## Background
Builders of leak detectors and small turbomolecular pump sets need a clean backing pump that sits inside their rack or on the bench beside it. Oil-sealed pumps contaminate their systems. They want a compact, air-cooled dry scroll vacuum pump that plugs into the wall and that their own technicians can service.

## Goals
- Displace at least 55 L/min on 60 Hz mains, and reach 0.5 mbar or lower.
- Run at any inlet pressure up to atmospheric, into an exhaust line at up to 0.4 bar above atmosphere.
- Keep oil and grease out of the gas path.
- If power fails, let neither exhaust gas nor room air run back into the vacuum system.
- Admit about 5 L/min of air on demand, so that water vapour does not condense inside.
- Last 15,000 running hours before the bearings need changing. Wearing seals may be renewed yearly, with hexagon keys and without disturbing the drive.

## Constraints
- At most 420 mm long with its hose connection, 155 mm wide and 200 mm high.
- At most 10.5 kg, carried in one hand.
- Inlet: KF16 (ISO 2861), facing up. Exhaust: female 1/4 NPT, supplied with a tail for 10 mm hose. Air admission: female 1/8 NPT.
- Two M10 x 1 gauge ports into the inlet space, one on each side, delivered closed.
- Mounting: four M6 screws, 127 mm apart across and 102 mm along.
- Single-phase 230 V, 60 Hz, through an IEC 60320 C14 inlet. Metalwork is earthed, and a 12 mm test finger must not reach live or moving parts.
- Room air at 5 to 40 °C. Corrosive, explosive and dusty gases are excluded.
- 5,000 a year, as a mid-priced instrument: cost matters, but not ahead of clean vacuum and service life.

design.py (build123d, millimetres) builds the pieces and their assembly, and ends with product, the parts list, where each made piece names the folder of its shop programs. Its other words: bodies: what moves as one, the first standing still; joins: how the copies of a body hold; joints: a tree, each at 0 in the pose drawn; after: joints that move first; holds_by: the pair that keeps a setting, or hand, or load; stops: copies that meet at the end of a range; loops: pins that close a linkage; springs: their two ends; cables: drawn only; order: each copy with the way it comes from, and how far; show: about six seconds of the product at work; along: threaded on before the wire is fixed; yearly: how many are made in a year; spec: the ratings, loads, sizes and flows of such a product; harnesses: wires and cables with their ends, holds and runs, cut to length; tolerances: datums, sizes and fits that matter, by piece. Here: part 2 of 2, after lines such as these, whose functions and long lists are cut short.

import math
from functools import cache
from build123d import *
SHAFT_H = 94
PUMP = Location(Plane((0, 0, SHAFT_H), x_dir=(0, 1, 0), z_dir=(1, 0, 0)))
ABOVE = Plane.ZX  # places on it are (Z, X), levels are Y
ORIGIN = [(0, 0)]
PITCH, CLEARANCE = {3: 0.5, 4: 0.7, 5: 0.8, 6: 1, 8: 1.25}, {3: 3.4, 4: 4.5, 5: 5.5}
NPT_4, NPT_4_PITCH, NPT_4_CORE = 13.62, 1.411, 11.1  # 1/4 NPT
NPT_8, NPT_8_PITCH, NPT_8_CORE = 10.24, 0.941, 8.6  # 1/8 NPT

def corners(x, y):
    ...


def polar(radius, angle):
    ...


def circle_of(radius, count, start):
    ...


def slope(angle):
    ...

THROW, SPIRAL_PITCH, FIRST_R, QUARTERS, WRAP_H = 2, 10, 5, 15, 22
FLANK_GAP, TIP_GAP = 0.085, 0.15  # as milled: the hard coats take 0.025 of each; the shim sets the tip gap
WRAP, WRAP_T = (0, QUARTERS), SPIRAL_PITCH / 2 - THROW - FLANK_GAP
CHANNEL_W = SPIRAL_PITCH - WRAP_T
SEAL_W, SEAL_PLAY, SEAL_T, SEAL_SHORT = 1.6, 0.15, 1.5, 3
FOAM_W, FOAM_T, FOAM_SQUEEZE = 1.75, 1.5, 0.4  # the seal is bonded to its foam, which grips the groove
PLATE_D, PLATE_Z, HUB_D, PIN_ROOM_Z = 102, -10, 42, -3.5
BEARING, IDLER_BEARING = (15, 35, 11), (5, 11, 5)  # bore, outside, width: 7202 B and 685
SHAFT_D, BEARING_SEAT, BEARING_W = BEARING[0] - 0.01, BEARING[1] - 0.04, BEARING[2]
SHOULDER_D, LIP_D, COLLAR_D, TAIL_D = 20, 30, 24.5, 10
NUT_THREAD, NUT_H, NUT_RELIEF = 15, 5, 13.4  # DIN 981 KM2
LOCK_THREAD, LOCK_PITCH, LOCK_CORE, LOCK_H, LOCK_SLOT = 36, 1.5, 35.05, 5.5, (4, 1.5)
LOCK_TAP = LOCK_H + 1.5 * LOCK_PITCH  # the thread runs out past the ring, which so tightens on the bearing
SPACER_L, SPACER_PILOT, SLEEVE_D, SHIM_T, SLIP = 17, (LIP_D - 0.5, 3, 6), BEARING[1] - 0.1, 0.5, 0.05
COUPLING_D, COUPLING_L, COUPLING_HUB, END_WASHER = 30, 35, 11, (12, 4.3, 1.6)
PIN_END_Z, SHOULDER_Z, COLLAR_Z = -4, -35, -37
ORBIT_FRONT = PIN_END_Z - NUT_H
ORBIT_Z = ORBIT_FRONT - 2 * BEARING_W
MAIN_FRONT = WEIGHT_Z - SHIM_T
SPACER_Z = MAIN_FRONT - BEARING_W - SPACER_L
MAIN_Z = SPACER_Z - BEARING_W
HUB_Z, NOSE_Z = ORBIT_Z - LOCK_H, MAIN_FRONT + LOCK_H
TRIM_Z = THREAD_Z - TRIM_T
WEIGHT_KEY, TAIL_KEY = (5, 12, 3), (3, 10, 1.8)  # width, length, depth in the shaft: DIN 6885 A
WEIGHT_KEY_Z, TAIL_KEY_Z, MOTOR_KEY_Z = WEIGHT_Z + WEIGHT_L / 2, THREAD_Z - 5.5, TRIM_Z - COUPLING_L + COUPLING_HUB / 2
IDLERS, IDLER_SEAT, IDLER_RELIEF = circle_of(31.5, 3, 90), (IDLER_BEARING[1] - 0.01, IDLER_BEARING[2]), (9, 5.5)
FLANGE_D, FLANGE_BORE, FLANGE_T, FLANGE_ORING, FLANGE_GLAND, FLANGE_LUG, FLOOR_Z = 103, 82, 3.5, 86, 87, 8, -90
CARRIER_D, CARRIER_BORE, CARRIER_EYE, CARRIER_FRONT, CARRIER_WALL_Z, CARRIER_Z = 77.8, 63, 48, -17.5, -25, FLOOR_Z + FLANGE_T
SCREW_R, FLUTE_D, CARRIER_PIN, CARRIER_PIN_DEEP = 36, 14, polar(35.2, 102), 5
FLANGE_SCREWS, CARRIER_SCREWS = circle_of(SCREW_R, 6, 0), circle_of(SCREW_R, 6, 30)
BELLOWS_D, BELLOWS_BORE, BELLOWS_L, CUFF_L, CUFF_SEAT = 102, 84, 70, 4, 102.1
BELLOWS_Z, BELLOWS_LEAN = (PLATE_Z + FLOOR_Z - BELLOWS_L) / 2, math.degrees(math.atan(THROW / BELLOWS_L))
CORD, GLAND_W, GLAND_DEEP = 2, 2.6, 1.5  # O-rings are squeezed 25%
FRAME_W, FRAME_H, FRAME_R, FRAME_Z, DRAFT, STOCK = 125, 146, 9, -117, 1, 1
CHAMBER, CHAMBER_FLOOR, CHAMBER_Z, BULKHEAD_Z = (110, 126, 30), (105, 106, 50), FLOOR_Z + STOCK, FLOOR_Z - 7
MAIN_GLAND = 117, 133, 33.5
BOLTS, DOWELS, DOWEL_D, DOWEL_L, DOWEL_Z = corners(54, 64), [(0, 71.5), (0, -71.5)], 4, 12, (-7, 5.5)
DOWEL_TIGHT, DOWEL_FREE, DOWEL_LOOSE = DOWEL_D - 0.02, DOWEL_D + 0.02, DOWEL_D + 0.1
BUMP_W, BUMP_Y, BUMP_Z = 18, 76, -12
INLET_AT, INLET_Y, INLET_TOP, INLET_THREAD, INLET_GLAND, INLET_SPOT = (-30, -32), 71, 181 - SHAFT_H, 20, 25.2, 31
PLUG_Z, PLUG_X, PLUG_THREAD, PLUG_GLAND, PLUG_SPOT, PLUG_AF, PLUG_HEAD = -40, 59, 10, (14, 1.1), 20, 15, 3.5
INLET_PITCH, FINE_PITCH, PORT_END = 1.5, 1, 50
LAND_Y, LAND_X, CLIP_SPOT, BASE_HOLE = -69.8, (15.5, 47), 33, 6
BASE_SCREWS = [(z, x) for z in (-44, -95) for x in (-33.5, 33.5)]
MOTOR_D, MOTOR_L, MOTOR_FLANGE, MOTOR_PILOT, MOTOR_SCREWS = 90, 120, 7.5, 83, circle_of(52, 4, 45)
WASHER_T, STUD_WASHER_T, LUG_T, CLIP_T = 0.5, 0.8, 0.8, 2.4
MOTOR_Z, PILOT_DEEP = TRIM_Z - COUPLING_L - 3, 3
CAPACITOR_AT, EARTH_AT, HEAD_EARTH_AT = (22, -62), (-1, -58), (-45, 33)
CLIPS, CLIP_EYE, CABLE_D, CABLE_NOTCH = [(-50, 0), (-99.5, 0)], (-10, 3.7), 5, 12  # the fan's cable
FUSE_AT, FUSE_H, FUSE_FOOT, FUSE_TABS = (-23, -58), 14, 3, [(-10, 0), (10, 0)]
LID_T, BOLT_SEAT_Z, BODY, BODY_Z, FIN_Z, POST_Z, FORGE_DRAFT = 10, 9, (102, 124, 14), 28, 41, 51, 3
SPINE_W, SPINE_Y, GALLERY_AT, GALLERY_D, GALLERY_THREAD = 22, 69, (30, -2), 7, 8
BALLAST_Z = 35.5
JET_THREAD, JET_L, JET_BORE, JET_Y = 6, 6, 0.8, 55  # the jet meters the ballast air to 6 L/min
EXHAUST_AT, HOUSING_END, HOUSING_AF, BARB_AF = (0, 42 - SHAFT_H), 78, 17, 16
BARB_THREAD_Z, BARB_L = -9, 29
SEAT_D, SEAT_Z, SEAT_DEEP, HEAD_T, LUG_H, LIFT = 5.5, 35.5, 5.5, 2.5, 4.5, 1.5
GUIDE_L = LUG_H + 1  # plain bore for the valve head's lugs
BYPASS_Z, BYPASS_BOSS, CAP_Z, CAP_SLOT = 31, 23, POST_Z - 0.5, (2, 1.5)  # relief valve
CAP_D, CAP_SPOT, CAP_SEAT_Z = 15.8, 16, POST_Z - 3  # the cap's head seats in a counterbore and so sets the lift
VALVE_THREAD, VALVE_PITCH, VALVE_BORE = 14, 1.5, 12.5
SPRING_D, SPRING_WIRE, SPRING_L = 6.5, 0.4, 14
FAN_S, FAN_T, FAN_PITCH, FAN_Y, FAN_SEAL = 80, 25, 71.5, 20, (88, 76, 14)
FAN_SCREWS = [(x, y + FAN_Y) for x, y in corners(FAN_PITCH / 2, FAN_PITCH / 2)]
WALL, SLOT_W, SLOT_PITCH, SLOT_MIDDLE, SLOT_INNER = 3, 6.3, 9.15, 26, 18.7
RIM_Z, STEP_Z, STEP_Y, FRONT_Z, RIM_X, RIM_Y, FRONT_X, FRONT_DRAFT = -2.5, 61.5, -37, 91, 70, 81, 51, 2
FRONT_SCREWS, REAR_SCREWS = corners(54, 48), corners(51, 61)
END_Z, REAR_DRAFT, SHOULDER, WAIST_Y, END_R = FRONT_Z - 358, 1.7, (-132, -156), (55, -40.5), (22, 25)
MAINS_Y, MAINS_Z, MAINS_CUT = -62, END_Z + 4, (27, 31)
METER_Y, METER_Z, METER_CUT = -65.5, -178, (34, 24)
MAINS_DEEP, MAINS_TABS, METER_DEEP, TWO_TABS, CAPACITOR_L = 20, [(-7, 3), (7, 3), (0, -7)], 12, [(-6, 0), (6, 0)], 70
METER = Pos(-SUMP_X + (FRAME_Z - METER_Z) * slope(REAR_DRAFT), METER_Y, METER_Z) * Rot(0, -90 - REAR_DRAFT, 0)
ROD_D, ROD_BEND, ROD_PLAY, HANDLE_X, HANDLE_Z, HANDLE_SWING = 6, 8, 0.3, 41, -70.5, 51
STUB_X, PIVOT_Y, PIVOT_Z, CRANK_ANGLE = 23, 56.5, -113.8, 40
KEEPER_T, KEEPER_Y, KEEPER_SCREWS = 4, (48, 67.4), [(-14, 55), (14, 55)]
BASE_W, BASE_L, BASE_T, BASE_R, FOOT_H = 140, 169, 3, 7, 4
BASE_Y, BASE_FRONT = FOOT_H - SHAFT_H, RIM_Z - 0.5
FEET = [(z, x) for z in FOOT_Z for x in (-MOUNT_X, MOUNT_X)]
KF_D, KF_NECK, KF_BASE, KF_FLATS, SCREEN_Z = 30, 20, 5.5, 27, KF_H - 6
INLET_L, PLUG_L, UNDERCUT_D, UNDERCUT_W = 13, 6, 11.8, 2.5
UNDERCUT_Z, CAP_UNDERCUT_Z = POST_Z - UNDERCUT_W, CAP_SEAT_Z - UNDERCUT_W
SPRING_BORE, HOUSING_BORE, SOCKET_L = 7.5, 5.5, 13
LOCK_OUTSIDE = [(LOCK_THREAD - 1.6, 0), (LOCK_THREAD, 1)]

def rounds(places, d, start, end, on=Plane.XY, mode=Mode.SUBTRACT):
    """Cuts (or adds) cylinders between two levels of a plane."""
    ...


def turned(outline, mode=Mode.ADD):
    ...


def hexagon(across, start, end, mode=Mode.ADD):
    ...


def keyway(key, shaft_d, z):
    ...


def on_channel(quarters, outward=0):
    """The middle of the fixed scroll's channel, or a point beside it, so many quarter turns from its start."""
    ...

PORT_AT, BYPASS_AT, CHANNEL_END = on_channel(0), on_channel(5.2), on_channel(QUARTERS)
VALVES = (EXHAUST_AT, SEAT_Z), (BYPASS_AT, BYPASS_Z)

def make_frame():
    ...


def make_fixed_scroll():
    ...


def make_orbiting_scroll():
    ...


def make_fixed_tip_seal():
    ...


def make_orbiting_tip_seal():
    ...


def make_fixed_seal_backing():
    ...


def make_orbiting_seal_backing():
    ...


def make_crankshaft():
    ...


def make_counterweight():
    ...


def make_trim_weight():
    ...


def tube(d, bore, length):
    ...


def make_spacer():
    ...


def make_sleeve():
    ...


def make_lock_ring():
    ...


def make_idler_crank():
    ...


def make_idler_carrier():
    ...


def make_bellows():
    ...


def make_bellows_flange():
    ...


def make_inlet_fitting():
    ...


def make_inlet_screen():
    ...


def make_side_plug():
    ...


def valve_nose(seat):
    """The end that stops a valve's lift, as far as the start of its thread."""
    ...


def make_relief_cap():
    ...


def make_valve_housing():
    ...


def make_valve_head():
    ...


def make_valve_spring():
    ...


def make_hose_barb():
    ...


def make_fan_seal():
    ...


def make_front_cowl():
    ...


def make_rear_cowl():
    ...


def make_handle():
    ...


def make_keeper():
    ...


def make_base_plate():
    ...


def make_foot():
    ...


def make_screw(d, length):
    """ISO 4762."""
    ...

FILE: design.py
def make_set_screw():
    with BuildPart() as screw:
        turned([(0, -8), (3.1, -8), (4, -7.5), (4, 0), (0, 0)])
        hexagon(2, -2, 0, Mode.SUBTRACT)
    return screw.part


def make_inner_ring(bore, d, width):
    with BuildPart() as ring:
        add(tube(bore + 0.32 * (d - bore), bore, width))
        with Locations((0, 0, width / 2)):  # raceway
            Torus((bore + d) / 4, 0.13 * (d - bore) + 0.02, mode=Mode.SUBTRACT)
    return ring.part


def make_outer_ring(bore, d, width):
    with BuildPart() as ring:  # with the balls and shields, as one row
        add(tube(d, bore + 0.38 * (d - bore), width))
        chamfer(ring.edges().filter_by(GeomType.CIRCLE).group_by(SortBy.RADIUS)[-1], 0.3)
        with Locations((0, 0, width / 2)):
            Torus((bore + d) / 4, 0.13 * (d - bore))
    return ring.part


def make_lock_washer(bore, d, thickness):
    with BuildPart() as washer:
        with BuildSketch():
            Circle(d / 2)
            Circle(bore / 2, mode=Mode.SUBTRACT)
            with PolarLocations(d / 2, 8):
                Rectangle(0.22 * d, 0.15 * d, mode=Mode.SUBTRACT)
        extrude(amount=thickness)
    return washer.part


def make_nut():
    """DIN 981 KM2."""
    with BuildPart() as nut:
        turned([(NUT_THREAD, 0), (21, 0), (25, 1.2), (25, NUT_H), (NUT_THREAD, NUT_H)])
        with PolarLocations(12.5, 4):
            Box(4, 4, 2 * NUT_H, mode=Mode.SUBTRACT)
    return nut.part


def make_key(width, length):
    with BuildPart() as key:
        with BuildSketch():
            SlotOverall(length, width)
        extrude(amount=width)
        chamfer(key.faces().filter_by(Plane.XY).edges(), (width + 1) / 20)
    return key.part


def make_dowel():
    with BuildPart() as dowel:
        rounds(ORIGIN, DOWEL_D, 0, DOWEL_L, mode=Mode.ADD)
        chamfer(dowel.edges().filter_by(GeomType.CIRCLE), 0.4)
    return dowel.part


def make_o_ring(bore, cord):
    with BuildPart() as ring:
        Torus((bore + cord) / 2, cord / 2)
    return ring.part


def make_main_o_ring():
    with BuildSketch() as gland:
        RectangleRounded(*MAIN_GLAND)
    with BuildPart() as ring:
        with BuildSketch(gland.wire() ^ 0):
            Circle(CORD / 2)
        sweep(path=gland.wire())
    return ring.part


def make_ballast_plug():
    with BuildPart() as plug:  # its thread tapers 1:16
        rounds(ORIGIN, NPT_8, -7, 2, mode=Mode.ADD)
        hexagon(12, 2, 7)
        with Locations((0, 0, 7)), PolarLocations(0, 2, 45, 180):  # cross recess
            Box(6.5, 1.4, 5, mode=Mode.SUBTRACT)
    return plug.part


def make_ballast_jet():
    with BuildPart() as jet:
        add(tube(JET_THREAD, JET_BORE, JET_L))
        hexagon(3, JET_L / 2, JET_L, Mode.SUBTRACT)
    return jet.part


def make_gallery_plug():
    with BuildPart() as plug:  # its thread tapers 1:16
        rounds(ORIGIN, GALLERY_THREAD, -8, 0, mode=Mode.ADD)
        chamfer(plug.edges().filter_by(GeomType.CIRCLE), 0.6)
        hexagon(4, -4, 0, Mode.SUBTRACT)
    return plug.part


def jaws(count, start, bore, half_angle):
    with BuildSketch() as sectors:
        with PolarLocations(0, count, start):
            Polygon((0, 0), polar(COUPLING_D, -half_angle), polar(COUPLING_D, half_angle), align=None)
        Circle(COUPLING_D / 2, mode=Mode.INTERSECT)
        Circle(bore / 2, mode=Mode.SUBTRACT)
    return sectors.sketch


def make_coupling_hub():
    with BuildPart() as hub:
        add(tube(COUPLING_D, TAIL_D, COUPLING_HUB))
        Box(TAIL_KEY[0], TAIL_D / 2 + 1.4, 2 * COUPLING_HUB, align=(Align.CENTER, Align.MIN, Align.CENTER), mode=Mode.SUBTRACT)
        rounds([(COUPLING_HUB / 2, 0)], 4, TAIL_D / 2, COUPLING_D / 2, ABOVE)  # set screw on the key
        extrude(Pos(Z=COUPLING_HUB) * jaws(2, 45, 16, 22.4), 11.5)
    return hub.part


def make_coupling_spider():
    with BuildPart() as spider:
        extrude(jaws(4, 0, TAIL_D, 22.5), 10)
        add(tube(15.4, TAIL_D, 10))
    return spider.part


def make_motor():
    with BuildPart() as motor:
        with BuildSketch():
            RectangleRounded(MOTOR_D, MOTOR_D, 14)
        extrude(amount=-MOTOR_FLANGE)
        turned([(0, 2.5), (MOTOR_PILOT, 2.5), (MOTOR_PILOT, 0), (MOTOR_D - 2, 0), (MOTOR_D - 2, 45 - MOTOR_L),
                (MOTOR_D, 45 - MOTOR_L), (MOTOR_D, 5 - MOTOR_L), (MOTOR_D - 10, -MOTOR_L), (0, -MOTOR_L)])
        rounds(circle_of(28, 12, 0), 11, -MOTOR_L, 10 - MOTOR_L)  # openings of its fan cover
        rounds(MOTOR_SCREWS, CLEARANCE[5], 0, -MOTOR_FLANGE)
        rounds(ORIGIN, TAIL_D + 0.1, 2.5, -40)
    return motor.part


def make_motor_shaft():
    with BuildPart() as shaft:
        rounds(ORIGIN, TAIL_D, -39.9, MOTOR_KEY_Z - MOTOR_Z + COUPLING_HUB / 2, mode=Mode.ADD)
        keyway(TAIL_KEY, TAIL_D, MOTOR_KEY_Z - MOTOR_Z)
    return shaft.part


def make_fan_frame():
    with BuildPart() as frame:
        with BuildSketch(Plane.XY, Plane.XY.offset(FAN_T - 4)):
            RectangleRounded(FAN_S, FAN_S, 3.5)
        extrude(amount=4)
        rounds(ORIGIN, FAN_S - 0.4, 0, FAN_T, mode=Mode.ADD)
        rounds(ORIGIN, FAN_S - 4, 0, FAN_T)
        with BuildSketch():
            Circle(22.5)
            with PolarLocations(30, 3, -90):
                Rectangle(17.5, 4.8)
        extrude(amount=3.2)
        rounds(corners(FAN_PITCH / 2, FAN_PITCH / 2), 4.3, 0, FAN_T)
    return frame.part


def make_fan_rotor():
    with BuildPart() as rotor:
        with Locations((0, 0, 14)), PolarLocations(28, 5):
            Box(24, 26, 1.2, rotation=(40, 0, 0))
        rounds(ORIGIN, FAN_S - 6, 0, FAN_T, mode=Mode.INTERSECT)
        rounds(ORIGIN, 45, 3.6, FAN_T - 0.5, mode=Mode.ADD)
    return rotor.part


def make_capacitor():
    with BuildPart() as capacitor:
        turned([(0, -10), (8, -10), (8, 0), (30, 0), (30, CAPACITOR_L), (0, CAPACITOR_L)])
        with Locations((0, 0, CAPACITOR_L + 4)), Locations(*TWO_TABS):
            Box(0.8, 6.3, 10)
    return capacitor.part


def make_fuse_holder():
    with BuildPart() as holder:  # base, fuse and pull-off cover as one
        Box(28, 11, FUSE_H, align=(Align.CENTER, Align.CENTER, Align.MIN))
        rounds(ORIGIN, CLEARANCE[3], 0, FUSE_FOOT)
        rounds(ORIGIN, 6.5, FUSE_FOOT, FUSE_H)
        with Locations((0, 0, FUSE_H + 4)), Locations(*FUSE_TABS):
            Box(0.8, 4.8, 8)
    return holder.part


def snap_in_case(bezel, thickness, cut, depth, tabs):
    """A panel unit: bezel, body, two snaps behind the cowl's wall, and push-on tabs."""
    with BuildPart() as case:
        with BuildSketch():
            RectangleRounded(*bezel, 1.5)
        extrude(amount=thickness)
        Box(cut[0] - 0.3, cut[1] - 0.3, depth, align=(Align.CENTER, Align.CENTER, Align.MAX))
        with BuildSketch(Plane.XZ):
            Polygon((cut[0] / 2 - 0.5, -WALL - 0.05), (cut[0] / 2 - 0.5, -WALL - 7), (cut[0] / 2 + 0.7, -WALL - 0.05), align=None)
            mirror(about=Plane.YZ)
        extrude(amount=4, both=True)
        with Locations(*[(x, y, -depth - 4) for x, y in tabs]):
            Box(0.8, 4.8, 8)
    return case.part


def make_mains_inlet():
    with BuildPart() as inlet:  # IEC 60320 C14
        add(snap_in_case((30, 35), 3, MAINS_CUT, MAINS_DEEP, MAINS_TABS))
        with BuildSketch(Plane.XY.offset(3)), Locations((0, -6)):
            Polygon((12.3, 8.3), (-12.3, 8.3), (-12.3, -3.3), (-7.3, -8.3), (7.3, -8.3), (12.3, -3.3), align=None)
        extrude(amount=-16.5, mode=Mode.SUBTRACT)
        with Locations((-7, -4, -6.5), (7, -4, -6.5), (0, -8, -6.5)):
            Box(2, 4, 15)
        with Locations((0, 9.5, 3)):
            Box(19.2, 10, 18, mode=Mode.SUBTRACT)
    return inlet.part


def make_rocker():
    with BuildPart() as rocker:
        with BuildSketch(Plane.XZ):
            Polygon((-8.2, -3), (8.2, -3), (8.8, 2), (0, 0.6), (-8.8, 2), align=None)
        extrude(amount=4.8, both=True)
    return rocker.part


def make_hour_meter():
    with BuildPart() as meter:
        add(snap_in_case((39, 29), 4.5, METER_CUT, METER_DEEP, TWO_TABS))
        with Locations((0, 0, 4.5)):
            Box(23, 7.5, 4, mode=Mode.SUBTRACT)
    return meter.part


def make_meter_display():
    with BuildPart() as display, Locations((0, 0, 3)):
        Box(23, 7.5, 1)
    return display.part


def make_cable_clip():
    with BuildPart() as clip:
        with BuildSketch(Plane.XZ):
            with Locations((-2.5, CLIP_T / 2)):
                Rectangle(15, CLIP_T)
            with Locations(CLIP_EYE):
                Circle(CLIP_EYE[1])
                Circle(CABLE_D / 2, mode=Mode.SUBTRACT)
        extrude(amount=5, both=True)
        rounds(ORIGIN, CLEARANCE[3], 0, 3)
    return clip.part


# Assembly
UP, DOWN, REARWARD = (-90, 0, 0), (90, 0, 0), (0, 180, 0)  # where a piece's own Z points
MAINS, FUSE = Location((0, MAINS_Y, MAINS_Z), REARWARD), Location((*FUSE_AT, FRAME_Z), REARWARD)
CAPACITOR = Location((*CAPACITOR_AT, FRAME_Z - STUD_WASHER_T), REARWARD)
INLET = Location((INLET_AT[1], INLET_Y, INLET_AT[0]), (-90, 0, 70))
PORTS = [Location((side * PLUG_X, 0, PLUG_Z), (0, side * 90, 0)) for side in (-1, 1)]
EARTHS = [Location((*EARTH_AT, FRAME_Z), REARWARD), Location((*HEAD_EARTH_AT, BODY_Z))]
FLANGES = [Location((0, THROW, PLATE_Z), REARWARD), Location((0, 0, FLOOR_Z), (0, 0, 30))]


def at(x=0, y=0, z=0, turn=(0, 0, 0)):
    return PUMP * Location((x, y, z), turn)


if __name__ == "__main__":
    m3x8, m3x20, m4x12, m4x35, m5x10, m5x20 = (make_screw(*size) for size in ((3, 8), (3, 20), (4, 12), (4, 35), (5, 10), (5, 20)))
    idler, side_plug, foot, dowel, clip = make_idler_crank(), make_side_plug(), make_foot(), make_dowel(), make_cable_clip()
    flange, flange_ring, lock_ring, nut = make_bellows_flange(), make_o_ring(FLANGE_ORING, CORD), make_lock_ring(), make_nut()
    inner, outer, valve_head, valve_spring = make_inner_ring(*BEARING), make_outer_ring(*BEARING), make_valve_head(), make_valve_spring()
    idler_inner, idler_outer = make_inner_ring(*IDLER_BEARING), make_outer_ring(*IDLER_BEARING)
    orbit_seats, main_seats = [at(0, THROW, ORBIT_Z + k * BEARING_W) for k in (0, 1)], [at(z=MAIN_Z), at(z=MAIN_FRONT - BEARING_W)]
    hub, tail_key, plug_ring = make_coupling_hub(), make_key(*TAIL_KEY[:2]), make_o_ring(10.5, 1.5)
    idler_seats = [at(x, y, CARRIER_FRONT - IDLER_BEARING[2]) for x, y in IDLERS] + [at(x, y + THROW, PLATE_Z) for x, y in IDLERS]
    lock_washer, key_top = make_lock_washer(4.3, 8, WASHER_T), TAIL_D / 2 + TAIL_KEY[0] - TAIL_KEY[2]
    assembly = Compound(children=[
        at() * make_frame(),  # Frame-1
        at() * make_fixed_scroll(),  # Fixed scroll-1
        at(y=THROW) * make_orbiting_scroll(),  # Orbiting scroll-1
        at(z=-TIP_GAP) * make_fixed_tip_seal(),  # Fixed tip seal-1
        at(z=SEAL_T - TIP_GAP) * make_fixed_seal_backing(),  # Fixed seal backing-1
        at(0, THROW, WRAP_H - SEAL_T) * make_orbiting_tip_seal(),  # Orbiting tip seal-1
        at(0, THROW, WRAP_H - SEAL_T - FOAM_T) * make_orbiting_seal_backing(),  # Orbiting seal backing-1
        at(z=-GLAND_DEEP / 2) * make_main_o_ring(),  # Main O-ring-1
        *[at(x, y, DOWEL_Z[0]) * dowel for x, y in DOWELS],  # Dowel
        *[at(x, y, BOLT_SEAT_Z) * m5x20 for x, y in BOLTS],  # Scroll bolt
        at() * make_crankshaft(),  # Crankshaft-1
        *[seat * inner for seat in orbit_seats],  # Orbit bearing inner
        *[seat * outer for seat in orbit_seats],  # Orbit bearing outer
        *[seat * inner for seat in main_seats],  # Main bearing inner
        *[seat * outer for seat in main_seats],  # Main bearing outer
        *[place * lock_ring for place in (at(z=MAIN_FRONT), at(0, THROW, ORBIT_Z, REARWARD))],  # Lock ring
        *[place * nut for place in (at(z=MAIN_Z, turn=REARWARD), at(0, THROW, ORBIT_FRONT))],  # Shaft nut
        at(z=SPACER_Z) * make_spacer(),  # Spacer-1
        at(z=SPACER_Z) * make_sleeve(),  # Sleeve-1
        at(z=MAIN_FRONT) * tube(21, BEARING[0] + 2 * SLIP, SHIM_T),  # Shim-1
        at(z=COLLAR_Z) * make_counterweight(),  # Counterweight-1
        at(0, SHAFT_D / 2 - WEIGHT_KEY[2], WEIGHT_KEY_Z) * ABOVE.location * make_key(*WEIGHT_KEY[:2]),  # Weight key-1
        at(z=TRIM_Z) * make_trim_weight(),  # Trim weight-1
        at() * make_idler_carrier(),  # Idler carrier-1
        at(*CARRIER_PIN, CARRIER_Z + CARRIER_PIN_DEEP, REARWARD) * dowel,  # Dowel-3
        *[at(x, y, BULKHEAD_Z, REARWARD) * m3x20 for x, y in CARRIER_SCREWS],  # Carrier screw
        *[at(x, y) * idler for x, y in IDLERS],  # Idler crank
        *[seat * idler_inner for seat in idler_seats],  # Idler bearing inner
        *[seat * idler_outer for seat in idler_seats],  # Idler bearing outer
        *[PUMP * place * flange for place in FLANGES],  # Bellows flange
        at(z=BELLOWS_Z, turn=(-BELLOWS_LEAN, 0, 0)) * make_bellows(),  # Bellows-1
        *[PUMP * place * Pos(Z=GLAND_DEEP / 2) * flange_ring for place in FLANGES],  # Flange O-ring
        *[at(x, y + THROW, PLATE_Z - FLANGE_T, REARWARD) * m3x8 for x, y in FLANGE_SCREWS],  # Flange screw
        at(z=TRIM_Z, turn=REARWARD) * hub,  # Coupling hub-1
        at(z=TRIM_Z - COUPLING_L) * hub,  # Coupling hub-2
        at(z=TRIM_Z - COUPLING_L / 2 - 5.3) * make_coupling_spider(),  # Coupling spider-1
        *[at(0, TAIL_D / 2 - TAIL_KEY[2], z) * ABOVE.location * tail_key for z in (TAIL_KEY_Z, MOTOR_KEY_Z)],  # Coupling key
        at(0, key_top + 8, MOTOR_KEY_Z, UP) * make_set_screw(),  # Set screw-1
        at(z=TRIM_Z - COUPLING_HUB, turn=REARWARD) * tube(*END_WASHER),  # End washer-1
        at(z=TRIM_Z - COUPLING_HUB - END_WASHER[2], turn=REARWARD) * m4x12,  # End screw-1
        at(z=MOTOR_Z) * make_motor(),  # Motor-1
        at(z=MOTOR_Z) * make_motor_shaft(),  # Motor shaft-1
        *[at(x, y, MOTOR_Z - MOTOR_FLANGE, REARWARD) * m5x20 for x, y in MOTOR_SCREWS],  # Motor screw
        PUMP * INLET * make_inlet_fitting(),  # Inlet fitting-1
        PUMP * INLET * Pos(Z=SCREEN_Z) * make_inlet_screen(),  # Inlet screen-1
        PUMP * INLET * Pos(Z=-GLAND_DEEP / 2) * make_o_ring(21, CORD),  # Inlet O-ring-1
        *[PUMP * port * side_plug for port in PORTS],  # Side plug
        *[PUMP * port * Pos(Z=-PLUG_GLAND[1] / 2) * plug_ring for port in PORTS],  # Plug O-ring
        *[at(*place, seat) * valve_head for place, seat in VALVES],  # Valve head
        *[at(*place, seat + HEAD_T) * valve_spring for place, seat in VALVES],  # Valve spring
        at(*BYPASS_AT) * make_relief_cap(),  # Relief cap-1
        at(*EXHAUST_AT) * make_valve_housing(),  # Valve housing-1
        at(*EXHAUST_AT, HOUSING_END) * make_hose_barb(),  # Hose barb-1
        at(0, SPINE_Y, BALLAST_Z, UP) * make_ballast_plug(),  # Ballast plug-1
        at(0, JET_Y - JET_L, BALLAST_Z, UP) * make_ballast_jet(),  # Ballast jet-1
        at(GALLERY_AT[1], -SPINE_Y, GALLERY_AT[0], DOWN) * make_gallery_plug(),  # Gallery plug-1
        at(0, FAN_Y, POST_Z) * make_fan_frame(),  # Fan frame-1
        at(0, FAN_Y, POST_Z) * make_fan_rotor(),  # Fan rotor-1
        *[at(x, y, POST_Z + FAN_T) * lock_washer for x, y in FAN_SCREWS],  # Fan lock washer
        *[at(x, y, POST_Z + FAN_T + WASHER_T) * m4x35 for x, y in FAN_SCREWS],  # Fan screw
        at(0, FAN_Y, FRONT_Z - WALL, REARWARD) * make_fan_seal(),  # Fan seal-1
        at() * make_front_cowl(),  # Front cowl-1
        *[at(x, y, POST_Z + WALL) * m4x12 for x, y in FRONT_SCREWS],  # Front cowl screw
        at() * make_rear_cowl(),  # Rear cowl-1
        *[at(x, y, FRAME_Z - WALL, REARWARD) * m3x8 for x, y in REAR_SCREWS],  # Rear cowl screw
        at() * make_handle(),  # Handle-1
        at(z=FRAME_Z - KEEPER_T) * make_keeper(),  # Keeper-1
        *[at(x, y, FRAME_Z - KEEPER_T, REARWARD) * m4x12 for x, y in KEEPER_SCREWS],  # Keeper screw
        at() * make_base_plate(),  # Base plate-1
        *[at(x, LAND_Y - BASE_T, z, DOWN) * m5x10 for z, x in BASE_SCREWS],  # Base screw
        *[at(x, BASE_Y, z, UP) * foot for z, x in FEET],  # Foot
        PUMP * CAPACITOR * make_capacitor(),  # Capacitor-1
        at(*CAPACITOR_AT, FRAME_Z - STUD_WASHER_T) * make_lock_washer(8.4, 15, STUD_WASHER_T),  # Stud lock washer-1
        PUMP * FUSE * make_fuse_holder(),  # Fuse holder-1
        PUMP * FUSE * Pos(Z=FUSE_FOOT) * m3x8,  # Holder screw-1
        *[PUMP * place * lock_washer for place in EARTHS],  # Earth lock washer
        *[PUMP * place * Pos(Z=WASHER_T + LUG_T) * m4x12 for place in EARTHS],  # Earth screw
        *[at(x, LAND_Y, z, DOWN) * clip for z, x in CLIPS],  # Cable clip
        *[at(x, LAND_Y - CLIP_T, z, DOWN) * m3x8 for z, x in CLIPS],  # Clip screw
        PUMP * MAINS * make_mains_inlet(),  # Mains inlet-1
        PUMP * MAINS * Location((0, 9.5, 1), (0, -7, 0)) * make_rocker(),  # Switch rocker-1
        PUMP * METER * make_hour_meter(),  # Hour meter-1
        PUMP * METER * make_meter_display(),  # Meter display-1
    ])


def point(x, y, z):
    """A point about the shaft, in the product's frame."""
    return [z, x, y + SHAFT_H]


def copies(name, count):
    return [f"{name}-{k + 1}" for k in range(count)]


def rings(name, *numbers):
    return [f"{name} bearing {ring}-{k}" for k in numbers for ring in ("inner", "outer")]


def made(name, material, finish, **more):
    return {name: {"folder": name.lower().replace(" ", "_"), "material": material, "finish": finish, **more}}


def unit(bought, material, finish, grams, **more):
    return {"bought": bought, "material": material, "finish": finish, "grams": grams, **more}


def bearing(name, bought, *grams):
    return {f"{name} bearing {ring}": unit(bought, "bearing steel 100Cr6", "steel", g) for ring, g in zip(("inner", "outer"), grams)}


def o_ring(size):
    return {"bought": f"ORING {size}", "material": "rubber FKM"}


def thread(male, d, pitch, start, end):
    return {"male": male, "d": d, "pitch": pitch, "from": start, "to": end}


def flanks(width):
    """The band that both flanks of a spiral hold all along; they are gauged once a turn."""
    return [{"at": [*on_channel(quarter + 0.5, side * width / 2), WRAP_H / 2], "size": [-0.018, 0.018], "position": 0.03}
            for quarter in range(2, QUARTERS, 4) for side in (-1, 1)]


def terminals(on, by, out, place, spots, level, names):
    pins = {name: point(*(place * Pos(x, y, level)).position) for name, (x, y) in zip(names, spots)}
    return {"on": on, "by": by, "at": point(*(place * Pos(Z=level)).position), "out": out, "pins": pins}


def put(names, way, travel, **more):
    return {"put": [names] if isinstance(names, str) else names, "from": way, "travel": travel, **more}


FRONT, REAR, TOP, BELOW, NEAR, FAR = [1, 0, 0], [-1, 0, 0], [0, 0, 1], [0, 0, -1], [0, -1, 0], [0, 1, 0]
GREY = "#c3c8d2"
SEAL_GRADE = "PTFE slideway liner"  # filled against wear, its back etched for bonding
BEARING_UNIT = "angular contact ball bearing 7202-B-2RZ, 15 x 35 x 11, 40 deg, non-contact seals, ground for pairing with small play (CA)"
MOTOR = "single-phase induction motor 90 mm, 230 V 60 Hz 120 W 3200 rpm, with own fan and thermal protector"
FAN = "mains axial fan 80 x 80 x 25, 230 V 14 W"
COUPLING = "jaw coupling 14, 30 x 35, bore 10, with set screws"
MAINS_UNIT = "IEC C14 appliance inlet with two-pole rocker switch, 250 V 10 A, snap-in"
METER_UNIT = "LCD hour meter 230 V 0.5 W, snap-in"
FAN_PLUG = point(-48, -24, 38)
SEAT_BAND, SHAFT_BAND = [-0.014, 0.002], [-0.004, 0.004]  # 35 S6 and 15 g5, about the sizes as drawn

product = {
    "name": "Dry scroll vacuum pump",
    "yearly": 5000,
    "pieces": {
        **made("Frame", "aluminium A356", "#bcc3cf paint", threads=[  # bare inside and on its seats
            thread(False, LOCK_THREAD, LOCK_PITCH, (0, 0, NOSE_Z), (0, 0, NOSE_Z - LOCK_TAP)),
            thread(False, INLET_THREAD, INLET_PITCH, (INLET_AT[1], INLET_Y, INLET_AT[0]), (INLET_AT[1], 55, INLET_AT[0])),
            *[thread(False, PLUG_THREAD, FINE_PITCH, (side * PLUG_X, 0, PLUG_Z), (side * 53, 0, PLUG_Z)) for side in (-1, 1)]]),
        **made("Fixed scroll", "aluminium 6061-T6", "dark grey anodised aluminium",
               threads=[thread(False, VALVE_THREAD, VALVE_PITCH, (*place, mouth), (*place, seat + GUIDE_L))
                        for (place, seat), mouth in zip(VALVES, (POST_Z, CAP_SEAT_Z))]),
        **made("Orbiting scroll", "aluminium 6061-T6", "dark grey anodised aluminium",
               threads=[thread(False, LOCK_THREAD, LOCK_PITCH, (0, 0, HUB_Z), (0, 0, HUB_Z + LOCK_TAP))]),
        **made("Fixed tip seal", SEAL_GRADE, "white plastic"),
        **made("Orbiting tip seal", SEAL_GRADE, "white plastic"),
        **made("Fixed seal backing", "foam", "black foam"),  # all three foams are closed-cell silicone sponge, 200 C, V0
        **made("Orbiting seal backing", "foam", "black foam"),
        **made("Fan seal", "foam", "black foam"),
        **made("Crankshaft", "alloy steel 42CrMo4", "blackened steel"),
        **made("Counterweight", "sintered steel", "blackened steel"),
        **made("Trim weight", "sintered steel", "blackened steel"),
        **made("Spacer", "free-cutting steel 11SMnPb30", "blackened steel"),
        **made("Sleeve", "free-cutting steel 11SMnPb30", "blackened steel"),
        **made("Lock ring", "free-cutting steel 11SMnPb30", "blackened steel",
               threads=[thread(True, LOCK_THREAD, LOCK_PITCH, (0, 0, LOCK_OUTSIDE[-1][1]), (0, 0, LOCK_H))]),
        **made("Idler crank", "alloy steel 42CrMo4", "blackened steel"),
        **made("Idler carrier", "aluminium 6061-T6", "aluminium"),
        **made("Bellows", "stainless steel 316L", "stainless steel"),
        **made("Bellows flange", "stainless steel 304L", "stainless steel"),
        **made("Inlet fitting", "aluminium 6061-T6", "aluminium", threads=[thread(True, INLET_THREAD, INLET_PITCH, (0, 0, -INLET_L), (0, 0, -4.5))]),
        **made("Inlet screen", "stainless steel 304", "stainless steel"),
        **made("Side plug", "stainless steel 303", "stainless steel", threads=[thread(True, PLUG_THREAD, FINE_PITCH, (0, 0, -PLUG_L), (0, 0, -1))]),
        **made("Valve head", "rubber FKM", "black rubber"),
        **made("Valve spring", "stainless steel 304", "stainless steel"),
        **made("Valve housing", "aluminium 6061-T6", "black anodised aluminium", threads=[
            thread(True, VALVE_THREAD, VALVE_PITCH, (0, 0, valve_nose(SEAT_Z)[-1][1]), (0, 0, UNDERCUT_Z)),
            thread(False, NPT_4, NPT_4_PITCH, (0, 0, HOUSING_END), (0, 0, HOUSING_END - SOCKET_L))]),
        **made("Relief cap", "stainless steel 303", "stainless steel",
               threads=[thread(True, VALVE_THREAD, VALVE_PITCH, (0, 0, valve_nose(BYPASS_Z)[-1][1]), (0, 0, CAP_UNDERCUT_Z))]),
        **made("Hose barb", "PA6", "#eeeef0 plastic", threads=[thread(True, NPT_4, NPT_4_PITCH, (0, 0, -9), (0, 0, 1))]),
        **made("Front cowl", "PC-ABS V0", f"{GREY} plastic"),
        **made("Rear cowl", "PC-ABS V0", f"{GREY} plastic"),
        **made("Handle", "structural steel S355", "zinc steel"),
        **made("Keeper", "structural steel S355", "zinc steel"),
        **made("Base plate", "aluminium 5052-H32", "aluminium"),
        **made("Foot", "rubber NBR", "black rubber"),
        "Main O-ring": unit("O-ring 136 x 2, FKM", "rubber FKM", "black rubber", 2.5),  # stretched 1.6%, it stays in its gland
        "Flange O-ring": o_ring("86x2"), "Inlet O-ring": o_ring("21x2"), "Plug O-ring": o_ring("10.5x1.5"),
        **bearing("Orbit", BEARING_UNIT, 15, 30), **bearing("Main", BEARING_UNIT, 15, 30),
        "Idler bearing inner": {"bought": "BEARING 685"}, "Idler bearing outer": {"bought": "BEARING 685"},

        "Shaft nut": unit("slotted lock nut DIN 981 KM2, M15 x 1", "steel", "bright steel", 10,
                          threads=[thread(False, NUT_THREAD, FINE_PITCH, (0, 0, 0), (0, 0, NUT_H))]),
        "End washer": unit("heavy washer DIN 7349 M4, 12 x 1.6, 300 HV, zinc steel", "steel", "zinc steel", 1.2),
        **{f"{name} lock washer": unit("toothed lock washer DIN 6797 A 4.3", "spring steel", "zinc steel", 0.1) for name in ("Earth", "Fan")},
        "Stud lock washer": unit("toothed lock washer DIN 6797 A 8.4", "spring steel", "zinc steel", 0.5),
        "Shim": unit("shim ring 15 x 21 x 0.5, steel, DIN 988", "steel", "steel", 0.7),  # a stack picked by measuring, in steps of 0.05
        "Weight key": unit("parallel key DIN6885 A 5 x 5 x 12, steel C45", "steel C45", "bright steel", 2.1),
        "Coupling key": unit("parallel key DIN6885 A 3 x 3 x 10, steel C45", "steel C45", "bright steel", 0.7),
        "Coupling hub": unit(COUPLING, "aluminium", "aluminium", 22, threads=[
            thread(False, 4, PITCH[4], (0, COUPLING_D / 2, COUPLING_HUB / 2), (0, TAIL_D / 2 + 1.4, COUPLING_HUB / 2))]),
        "Coupling spider": unit(COUPLING, "polyurethane rubber", "red", 4.5),
        "Motor": unit(MOTOR, "aluminium", "black paint", 2800), "Motor shaft": unit(MOTOR, "steel", "steel", 33),
        "Fan frame": unit(FAN, "die-cast aluminium", "black paint", 143), "Fan rotor": unit(FAN, "PA6", "black plastic", 87),
        "Capacitor": unit("motor run capacitor 7 uF 450 V, 30 x 70, tags, M8 stud", "PP", "white plastic", 60,
                          threads=[thread(True, 8, PITCH[8], (0, 0, -10), (0, 0, 0))]),
        "Fuse holder": unit("covered fuse holder with fuse 5 x 20, T 2.5 A 250 V, 4.8 mm tabs", "PA6", "black plastic", 6),
        "Mains inlet": unit(MAINS_UNIT, "PA6", "black plastic", 20), "Switch rocker": unit(MAINS_UNIT, "PC", "black plastic", 1),
        "Hour meter": unit(METER_UNIT, "ABS", "black plastic", 25), "Meter display": unit(METER_UNIT, "PC", "#8f948a plastic", 1),
        "Cable clip": unit("nylon P-clip for a 5 mm cable, M3", "PA6", "black plastic", 0.6, flexible=True),
        "Ballast plug": unit("pipe plug 1/8 NPT, hexagon head", "stainless steel 304", "stainless steel", 10,
                             threads=[thread(True, NPT_8, NPT_8_PITCH, (0, 0, -7), (0, 0, 2))]),
        "Ballast jet": unit("orifice screw M6 x 6, bore 0.8, stainless", "stainless steel 303", "stainless steel", 0.9,
                            threads=[thread(True, JET_THREAD, PITCH[JET_THREAD], (0, 0, 0), (0, 0, JET_L))]),
        "Gallery plug": unit("taper screw plug DIN906 M8x1, stainless", "stainless steel 304", "stainless steel", 2.5,
                             threads=[thread(True, GALLERY_THREAD, FINE_PITCH, (0, 0, -8), (0, 0, 0))]),
        "Dowel": {"bought": "ISO2338 4x12"}, "Set screw": {"bought": "ISO4026 M4x8"},
        **{name: {"bought": f"ISO4762 {size}"} for size, names in {
            "M3x8": ["Flange screw", "Rear cowl screw", "Holder screw", "Clip screw"],
            "M4x12": ["Front cowl screw", "Keeper screw", "Earth screw", "End screw"],
            "M3x20": ["Carrier screw"], "M4x35": ["Fan screw"], "M5x10": ["Base screw"], "M5x20": ["Scroll bolt", "Motor screw"]}.items()
           for name in names},
    },
    "tolerances": {  # the chain that sets the flank gap: main seat, throw, orbit seat, both spirals, dowels
        "Frame": {"datums": [[0, -BUMP_Y + 1, 0], [0, 0, SPACER_Z], [*DOWELS[0], DOWEL_Z[0] / 2]],
                  "features": [{"at": [0, 0, SPACER_Z], "size": SEAT_BAND}, *[{"at": [*place, DOWEL_Z[0] / 2], "position": 0.025} for place in DOWELS]]},
        "Crankshaft": {"datums": [[SHOULDER_D / 2, 0, COLLAR_Z], [SHAFT_D / 2, 0, SPACER_Z]],
                       "features": [{"at": [SHAFT_D / 2, 0, SPACER_Z], "size": SHAFT_BAND},
                                    {"at": [SHAFT_D / 2, THROW, ORBIT_Z + BEARING_W], "size": SHAFT_BAND, "position": 0.01}]},
        "Orbiting scroll": {"datums": [[FLANGE_GLAND / 2, 0, PLATE_Z], [0, 0, ORBIT_Z + BEARING_W], [*IDLERS[0], PLATE_Z + 2]],
                            "features": [{"at": [0, 0, ORBIT_Z + BEARING_W], "size": SEAT_BAND}, *flanks(WRAP_T)]},
        "Fixed scroll": {"datums": [[PLATE_D / 2, 0, 0], [*DOWELS[0], DOWEL_Z[1] / 2], [DOWEL_FREE / 2, DOWELS[1][1], DOWEL_Z[1] / 2]],
                         "features": flanks(CHANNEL_W)},
    },
    "bodies": {
        "frame": ["Frame-1"],
        # The spider gives a little between the two shafts, and the idlers' inner rings are a sliding fit
        "crank": ["Crankshaft-1", "Counterweight-1", "Trim weight-1", "Weight key-1", "Shim-1", "Spacer-1", "End washer-1", "End screw-1",
                  "Coupling spider-1", "Motor shaft-1", "Set screw-1", *copies("Orbit bearing inner", 2), *copies("Main bearing inner", 2),
                  *copies("Shaft nut", 2), *copies("Coupling hub", 2), *copies("Coupling key", 2)],
        "scroll": ["Orbiting scroll-1", "Orbiting tip seal-1", "Orbiting seal backing-1", *copies("Orbit bearing outer", 2), "Lock ring-2",
                   "Bellows flange-1", "Flange O-ring-1", *copies("Flange screw", 6), *copies("Idler bearing outer", 6)[3:]],
        **{f"idler {k}": [f"Idler crank-{k}", f"Idler bearing inner-{k}", f"Idler bearing inner-{k + 3}"] for k in (1, 2, 3)},
        "valve": ["Valve head-1"], "relief": ["Valve head-2"], "fan": ["Fan rotor-1"], "handle": ["Handle-1"], "switch": ["Switch rocker-1"],
    },
    "joins": [
        *[[ring, seat, "press"] for name, seat in (("Orbit", "Orbiting scroll-1"), ("Main", "Frame-1")) for ring in copies(f"{name} bearing outer", 2)],
        *[[f"Idler bearing outer-{k + 1}", "Idler carrier-1" if k < 3 else "Orbiting scroll-1", "press"] for k in range(6)],
        *[[pin, "Frame-1", "press"] for pin in copies("Dowel", 2)], ["Dowel-3", "Idler carrier-1", "press"],
        # Both cuffs have a laser lap seam through their flange's lip, clear of the folds; the front one is the spring's moving end
        ["Bellows-1", "Bellows flange-2", "weld"],
        *[[f"{side} tip seal-1", f"{side} seal backing-1", "glue"] for side in ("Fixed", "Orbiting")],
        *[[screw, tapped_in, "glue"] for name, count, tapped_in in (  # thread locker that a key undoes
            ("Shaft nut", 2, "Crankshaft-1"), ("End screw", 1, "Crankshaft-1"), ("Set screw", 1, "Coupling hub-2"),
            ("Flange screw", 6, "Orbiting scroll-1"), ("Carrier screw", 6, "Idler carrier-1"),
            ("Motor screw", 4, "Frame-1"), ("Base screw", 4, "Frame-1"), ("Keeper screw", 2, "Frame-1"),
            ("Holder screw", 1, "Frame-1"), ("Clip screw", 2, "Frame-1"),
            ("Rear cowl screw", 4, "Frame-1"), ("Front cowl screw", 4, "Fixed scroll-1"),  # a nylon patch
        ) for screw in copies(name, count)],
        ["Lock ring-1", "Frame-1", "glue"], ["Lock ring-2", "Orbiting scroll-1", "glue"],
        # Thread sealant, which lets them unscrew
        *[[f"{name}-1", "Fixed scroll-1", "glue"] for name in ("Valve housing", "Relief cap", "Gallery plug", "Ballast plug", "Ballast jet")],
        ["Hose barb-1", "Valve housing-1", "glue"],
        ["Mains inlet-1", "Rear cowl-1", "snap"], ["Hour meter-1", "Rear cowl-1", "snap"],
        *[[pad, "Base plate-1", "snap"] for pad in copies("Foot", 4)],
        ["Inlet screen-1", "Inlet fitting-1", "press"], ["Fan seal-1", "Fan frame-1", "glue"],
    ],
    "joints": [  # the crank turns clockwise, seen from the exhaust end
        {"name": "crank", "type": "hinge", "on": "frame", "moves": "crank", "at": point(0, 0, MAIN_Z), "axis": REAR},
        {"name": "orbit", "type": "hinge", "on": "crank", "moves": "scroll", "at": point(0, THROW, ORBIT_Z), "axis": REAR},
        *[{"name": f"idler {k}", "type": "hinge", "on": "frame", "moves": f"idler {k}", "at": point(x, y, CARRIER_FRONT), "axis": REAR}
          for k, (x, y) in enumerate(IDLERS, 1)],
        *[{"name": name, "type": "slide", "on": "frame", "moves": name, "at": point(*place, seat), "axis": FRONT, "range": [0, LIFT], "holds_by": "load"}
          for name, (place, seat) in zip(("valve", "relief"), VALVES)],
        {"name": "fan", "type": "hinge", "on": "frame", "moves": "fan", "at": point(0, FAN_Y, POST_Z), "axis": FRONT},
        {"name": "handle", "type": "hinge", "on": "frame", "moves": "handle", "at": point(0, PIVOT_Y, PIVOT_Z), "axis": NEAR,
         "range": [0, HANDLE_SWING], "holds_by": "hand"},
        {"name": "switch", "type": "hinge", "on": "frame", "moves": "switch", "at": point(0, MAINS_Y + 9.5, MAINS_Z - 1), "axis": TOP,
         "range": [0, 14], "holds_by": ["Switch rocker-1", "Mains inlet-1"]},
    ],
    "loops": [{"between": [f"idler {k}", "scroll"], "at": point(x, y + THROW, PLATE_Z), "axis": REAR} for k, (x, y) in enumerate(IDLERS, 1)],
    "stops": [
        {"joint": "valve", "at": 0, "between": ["Valve head-1", "Fixed scroll-1"]},
        {"joint": "valve", "at": LIFT, "between": ["Valve head-1", "Valve housing-1"]},
        {"joint": "relief", "at": 0, "between": ["Valve head-2", "Fixed scroll-1"]},
        {"joint": "relief", "at": LIFT, "between": ["Valve head-2", "Relief cap-1"]},
        {"joint": "handle", "at": 0, "between": ["Handle-1", "Frame-1"]},
        {"joint": "handle", "at": HANDLE_SWING, "between": ["Handle-1", "Keeper-1"]},
    ],
    "springs": [
        *[{"copy": spring, "from": [name, point(*place, seat + HEAD_T)], "to": ["frame", point(*place, seat + HEAD_T + SPRING_L)]}
          for spring, name, (place, seat) in zip(copies("Valve spring", 2), ("valve", "relief"), VALVES)],
        # The bellows bends to an S as its front end orbits; it is drawn straight from lip to lip
        {"copy": "Bellows-1", "from": ["frame", point(0, 0, BELLOWS_Z)], "to": ["scroll", point(0, THROW, BELLOWS_Z + BELLOWS_L)]},
    ],
    "harnesses": [{
        "name": "Mains", "after": "Clip screw-1",
        "ends": {  # the inlet's L and N tabs come after its switch
            "inlet": terminals("Mains inlet-1", "spade 4.8", FRONT, MAINS, MAINS_TABS, -MAINS_DEEP - 0.5, ["L", "N", "PE"]),
            "fuse": terminals("Fuse holder-1", "spade 4.8", REAR, FUSE, FUSE_TABS, FUSE_H + 0.5, "12"),
            "meter": terminals("Hour meter-1", "spade 4.8", FAR, METER, TWO_TABS, -METER_DEEP - 0.5, "LN"),
            "cap": terminals("Capacitor-1", "spade 6.3", REAR, CAPACITOR, TWO_TABS, CAPACITOR_L + 1, "12"),
            "motor": terminals("Motor-1", "lead", BELOW, Location((0, 1 - MOTOR_D / 2, -198), DOWN), [(0, -2.5), (0, 0), (0, 2.5)], 0, "UZN"),
            "earth": {"on": "Earth screw-1", "by": "ring M4", "at": point(*EARTH_AT, FRAME_Z - WASHER_T), "out": BELOW, "row": REAR},
            "jacket": {"by": "strip", "at": point(-10, -73, -142), "along": FRONT},
            "socket": {"by": "Mini-Fit 3", "at": FAN_PLUG, "out": BELOW, "row": FRONT, "mates": "Head.plug"},
        },
        "holds": {
            **{f"clip {k}": {"by": f"Cable clip-{k}", "at": point(x + CLIP_EYE[0], LAND_Y - CLIP_EYE[1], z), "along": FRONT}
               for k, (z, x) in enumerate(CLIPS, 1)},
            "front": {"at": point(-4, -71, -160), "along": FRONT},
            "tie": {"tie": "Capacitor-1", "at": point(5, -69, -180), "along": FRONT},
            "rear": {"at": point(-3, -69, -208), "along": FRONT},
        },
        "runs": [
            ["socket", 132, point(-45, -52, 36), point(-28, -70, 22), point(-20, -73, 3), point(-19, -73, -20), "clip 1", 50, "clip 2", 43, "jacket"],
            ["jacket", 20, "front"], ["earth", 47, "front"], ["front", 25, "tie", 32, "rear"], ["rear", 29, "motor"], ["rear", 31, "cap"],
            ["fuse", 75, point(-8, -56, -175), "rear"],
            # Two service loops let the rear cowl slide right off the motor with its units still wired
            {"via": ["rear", 195, point(-22, -58, -224), point(-31, -48, -205), point(-30, -47, -165), point(-16, -52, -165), point(-13, -55, -205), "inlet"],
             "cover": "sleeve"},
            {"via": ["rear", 140, point(-18, -74, -228), point(-24, -72, -252), point(-32, -60, -245), point(-28, -70, -212), point(-10, -70, -192), "meter"],
             "cover": "sleeve"},
        ],
        "wires": [
            ["L0", "inlet.L", "fuse.1", "AWG20 brown", 1.3], ["L", "fuse.2", "cap.1", "AWG20 brown", 1.2], ["L", "cap.1", "motor.U", "AWG20 brown", 0.8],
            ["Z", "cap.2", "motor.Z", "AWG20 black", 0.6], ["N", "inlet.N", "motor.N", "AWG20 blue", 1.2],
            ["PE", "inlet.PE", "earth.1", "0.75 mm2 green-yellow"], ["PE", "earth.1", "jacket.3", "0.5 mm2 green-yellow"],
            ["L", "fuse.2", "meter.L", "AWG22 brown", 0.1], ["L", "meter.L", "jacket.1", "0.5 mm2 brown", 0.1],
            ["N", "inlet.N", "meter.N", "AWG22 blue", 0.1], ["N", "meter.N", "jacket.2", "0.5 mm2 blue", 0.1],
        ],
        "cables": [{"kind": "3x0.5 cable", "d": 5.1, "from": "jacket", "to": "socket",
                    "cores": [["L", "1", "1", "brown", 0.1], ["N", "2", "2", "blue", 0.1], ["PE", "3", "3", "green-yellow"]]}],
    }, {
        "name": "Head", "after": "Fan screw-1",  # unplugs for a change of tip seals
        "ends": {  # the fixed scroll has its own earth screw; toothed washers and bare threads bond the fan's frame to it
            "plug": {"by": "Mini-Fit 3", "at": FAN_PLUG, "out": TOP, "row": FRONT, "mates": "Mains.socket"},
            "fan": terminals("Fan frame-1", "lead", NEAR, Location((-FAN_S / 2, FAN_Y + 26, POST_Z + 2)), [(0, -1), (0, 1)], 0, "LN"),
            "earth": {"on": "Earth screw-2", "by": "ring M4", "at": point(*HEAD_EARTH_AT, BODY_Z + WASHER_T), "out": BELOW, "row": FRONT},
        },
        "holds": {"fork": {"at": point(-48, 6, 38), "along": TOP}},
        "runs": [["plug", 20, "fork"], ["fork", 55, "fan"], ["fork", 19, "earth"]],
        "wires": [["L", "plug.1", "fan.L", "AWG22 brown", 0.1], ["N", "plug.2", "fan.N", "AWG22 blue", 0.1],
                  ["PE", "plug.3", "earth.1", "0.75 mm2 green-yellow"]],
    }],
    "order": [
        {"put": ["Frame-1"]},
        put(copies("Dowel", 2), FRONT, 20),
        *[put(names, FRONT, 110) for names in (rings("Main", 1), "Sleeve-1", "Spacer-1", rings("Main", 2), "Lock ring-1")],
        {"group": "bellows", "steps": [
            {"put": ["Bellows flange-2"]}, *[put(name, FRONT, 20) for name in ("Bellows-1", "Bellows flange-1", "Flange O-ring-1")],
            put("Flange O-ring-2", REAR, 20)]},
        {"group": "crank", "steps": [
            {"put": ["Crankshaft-1"]}, *[put(names, FRONT, 40) for names in (rings("Orbit", 1), rings("Orbit", 2), "Shaft nut-2")],
            put(["Weight key-1", "Coupling key-1"], TOP, 20)]},
        {"group": "carrier", "steps": [{"put": ["Idler carrier-1"]}, put(rings("Idler", 1, 2, 3), FRONT, 20), put("Dowel-3", REAR, 20)]},
        {"group": "cartridge", "steps": [  # the idlers are mated in the open; the bellows then goes over the carrier and keeps it on
            {"put": ["Orbiting scroll-1"]},
            *[put(names, REAR, 130) for names in (
                rings("Idler", 4, 5, 6), "@crank", "Lock ring-2", copies("Idler crank", 3), "@carrier", "Counterweight-1",
                "@bellows", copies("Flange screw", 6), "Shim-1")]]},
        put("@cartridge", FRONT, 140),  # it slides in by hand, and out again to change the shim
        *[put(names, REAR, 80) for names in (
            "Shaft nut-1", copies("Carrier screw", 6), "Trim weight-1", "Coupling hub-1", "End washer-1", "End screw-1", "Coupling spider-1")],
        {"group": "motor", "steps": [
            {"put": ["Motor-1", "Motor shaft-1"]}, put("Coupling key-2", TOP, 50), put("Coupling hub-2", FRONT, 20), put("Set screw-1", TOP, 50)]},
        *[put(names, REAR, 150) for names in (
            "Handle-1", "Keeper-1", copies("Keeper screw", 2), "@motor", copies("Motor screw", 4), "Stud lock washer-1", "Capacitor-1",
            "Earth lock washer-1", "Earth screw-1", "Fuse holder-1", "Holder screw-1")],
        *[{"group": f"{side} seal", "steps": [{"put": [f"{side} seal backing-1"]}, put(f"{side} tip seal-1", way, 10)]}
          for side, way in (("Orbiting", FRONT), ("Fixed", REAR))],
        *[put(names, FRONT, 40) for names in ("@Orbiting seal", "Main O-ring-1")],
        {"group": "head", "steps": [
            {"put": ["Fixed scroll-1"]}, put("@Fixed seal", REAR, 20),
            put("Gallery plug-1", BELOW, 20), put("Ballast jet-1", TOP, 30), put("Ballast plug-1", TOP, 20),
            *[put(names, FRONT, 40) for names in (
                copies("Valve head", 2), copies("Valve spring", 2), "Relief cap-1", "Valve housing-1", "Earth lock washer-2", "Earth screw-2")]]},
        *[put(names, FRONT, 100) for names in (
            "@head", copies("Scroll bolt", 4), ["Fan frame-1", "Fan rotor-1"], copies("Fan lock washer", 4), copies("Fan screw", 4), "Fan seal-1")],
        *[put(name, TOP, 40) for name in ("Inlet O-ring-1", "Inlet fitting-1", "Inlet screen-1")],
        *[put(f"{name}-{k}", way, 20) for k, way in ((1, NEAR), (2, FAR)) for name in ("Plug O-ring", "Side plug")],
        {"group": "base", "steps": [{"put": ["Base plate-1"]}, put(copies("Foot", 4), BELOW, 20)]},
        *[put(names, BELOW, 40) for names in (copies("Cable clip", 2), copies("Clip screw", 2), "@base", copies("Base screw", 4))],
        {"group": "cowl", "steps": [
            {"put": ["Rear cowl-1"]}, put(["Mains inlet-1", "Switch rocker-1"], REAR, 50),
            put(["Hour meter-1", "Meter display-1"], [-slope(REAR_DRAFT), -1, 0], 50)]},
        put("@cowl", REAR, 200), put(copies("Rear cowl screw", 4), REAR, 170),
        *[put(names, FRONT, 110) for names in ("Front cowl-1", copies("Front cowl screw", 4), "Hose barb-1")],
    ],
    "show": [
        {"move": {"handle": HANDLE_SWING}, "seconds": 0.8}, {"move": {"handle": 0}, "seconds": 0.7}, {"move": {"switch": 14}, "seconds": 0.4},
        {"move": {"crank": 360, "fan": 360, "valve": LIFT, "relief": LIFT}, "seconds": 1, "steady": True},
        {"move": {"crank": 1440, "fan": 1440}, "seconds": 3, "steady": True},
    ],
    "spec": {
        "size": [374, 140, 181], "grams": 9500, "volts": 230, "watts": 120, "rpm": 3200, "mbar": 0.33, "range_c": [5, 40],
        "mates": [["Inlet fitting-1", "KF16 flange", point(INLET_AT[1], INLET_TOP, INLET_AT[0]), TOP],
                  ["Valve housing-1", "1/4 NPT", point(*EXHAUST_AT, HOUSING_END), FRONT],
                  ["Fixed scroll-1", "1/8 NPT", point(0, SPINE_Y, BALLAST_Z), TOP]],
        "vacuum": ["Frame-1", "Fixed scroll-1", "Orbiting scroll-1", "Bellows-1", *copies("Bellows flange", 2), "Inlet fitting-1",
                   "Inlet screen-1", "Ballast plug-1", "Ballast jet-1", *copies("Side plug", 2),
                   *[f"{side} {strip}-1" for side in ("Fixed", "Orbiting") for strip in ("tip seal", "seal backing")]],
        "flows": [  # the closed pockets between the scrolls carry the gas from the first passage to the second
            {"of": "air", "in": point(INLET_AT[1], INLET_TOP - 1, INLET_AT[0]), "out": point(CHANNEL_END[0] - 6, CHANNEL_END[1], WRAP_H / 2)},
            {"of": "air", "bar": 0.45, "in": point(*PORT_AT, WRAP_H + 2), "out": point(*EXHAUST_AT, HOUSING_END + BARB_L - 2),
             "open": {"valve": LIFT}, "shut": {"valve": 0}},
            {"of": "air", "bar": 0.45, "in": point(*BYPASS_AT, WRAP_H + 2), "out": point(*EXHAUST_AT, HOUSING_END + BARB_L - 2),
             "open": {"valve": LIFT, "relief": LIFT}}],
        # The crank's load is the motor's pull-out torque at a jam; of the rated 0.36 N m the gas takes 0.27 at most, and friction 0.09
        "loads": [{"joint": "handle", "newtons": 95}, {"joint": "crank", "newton_metres": 0.5}],
    },
}
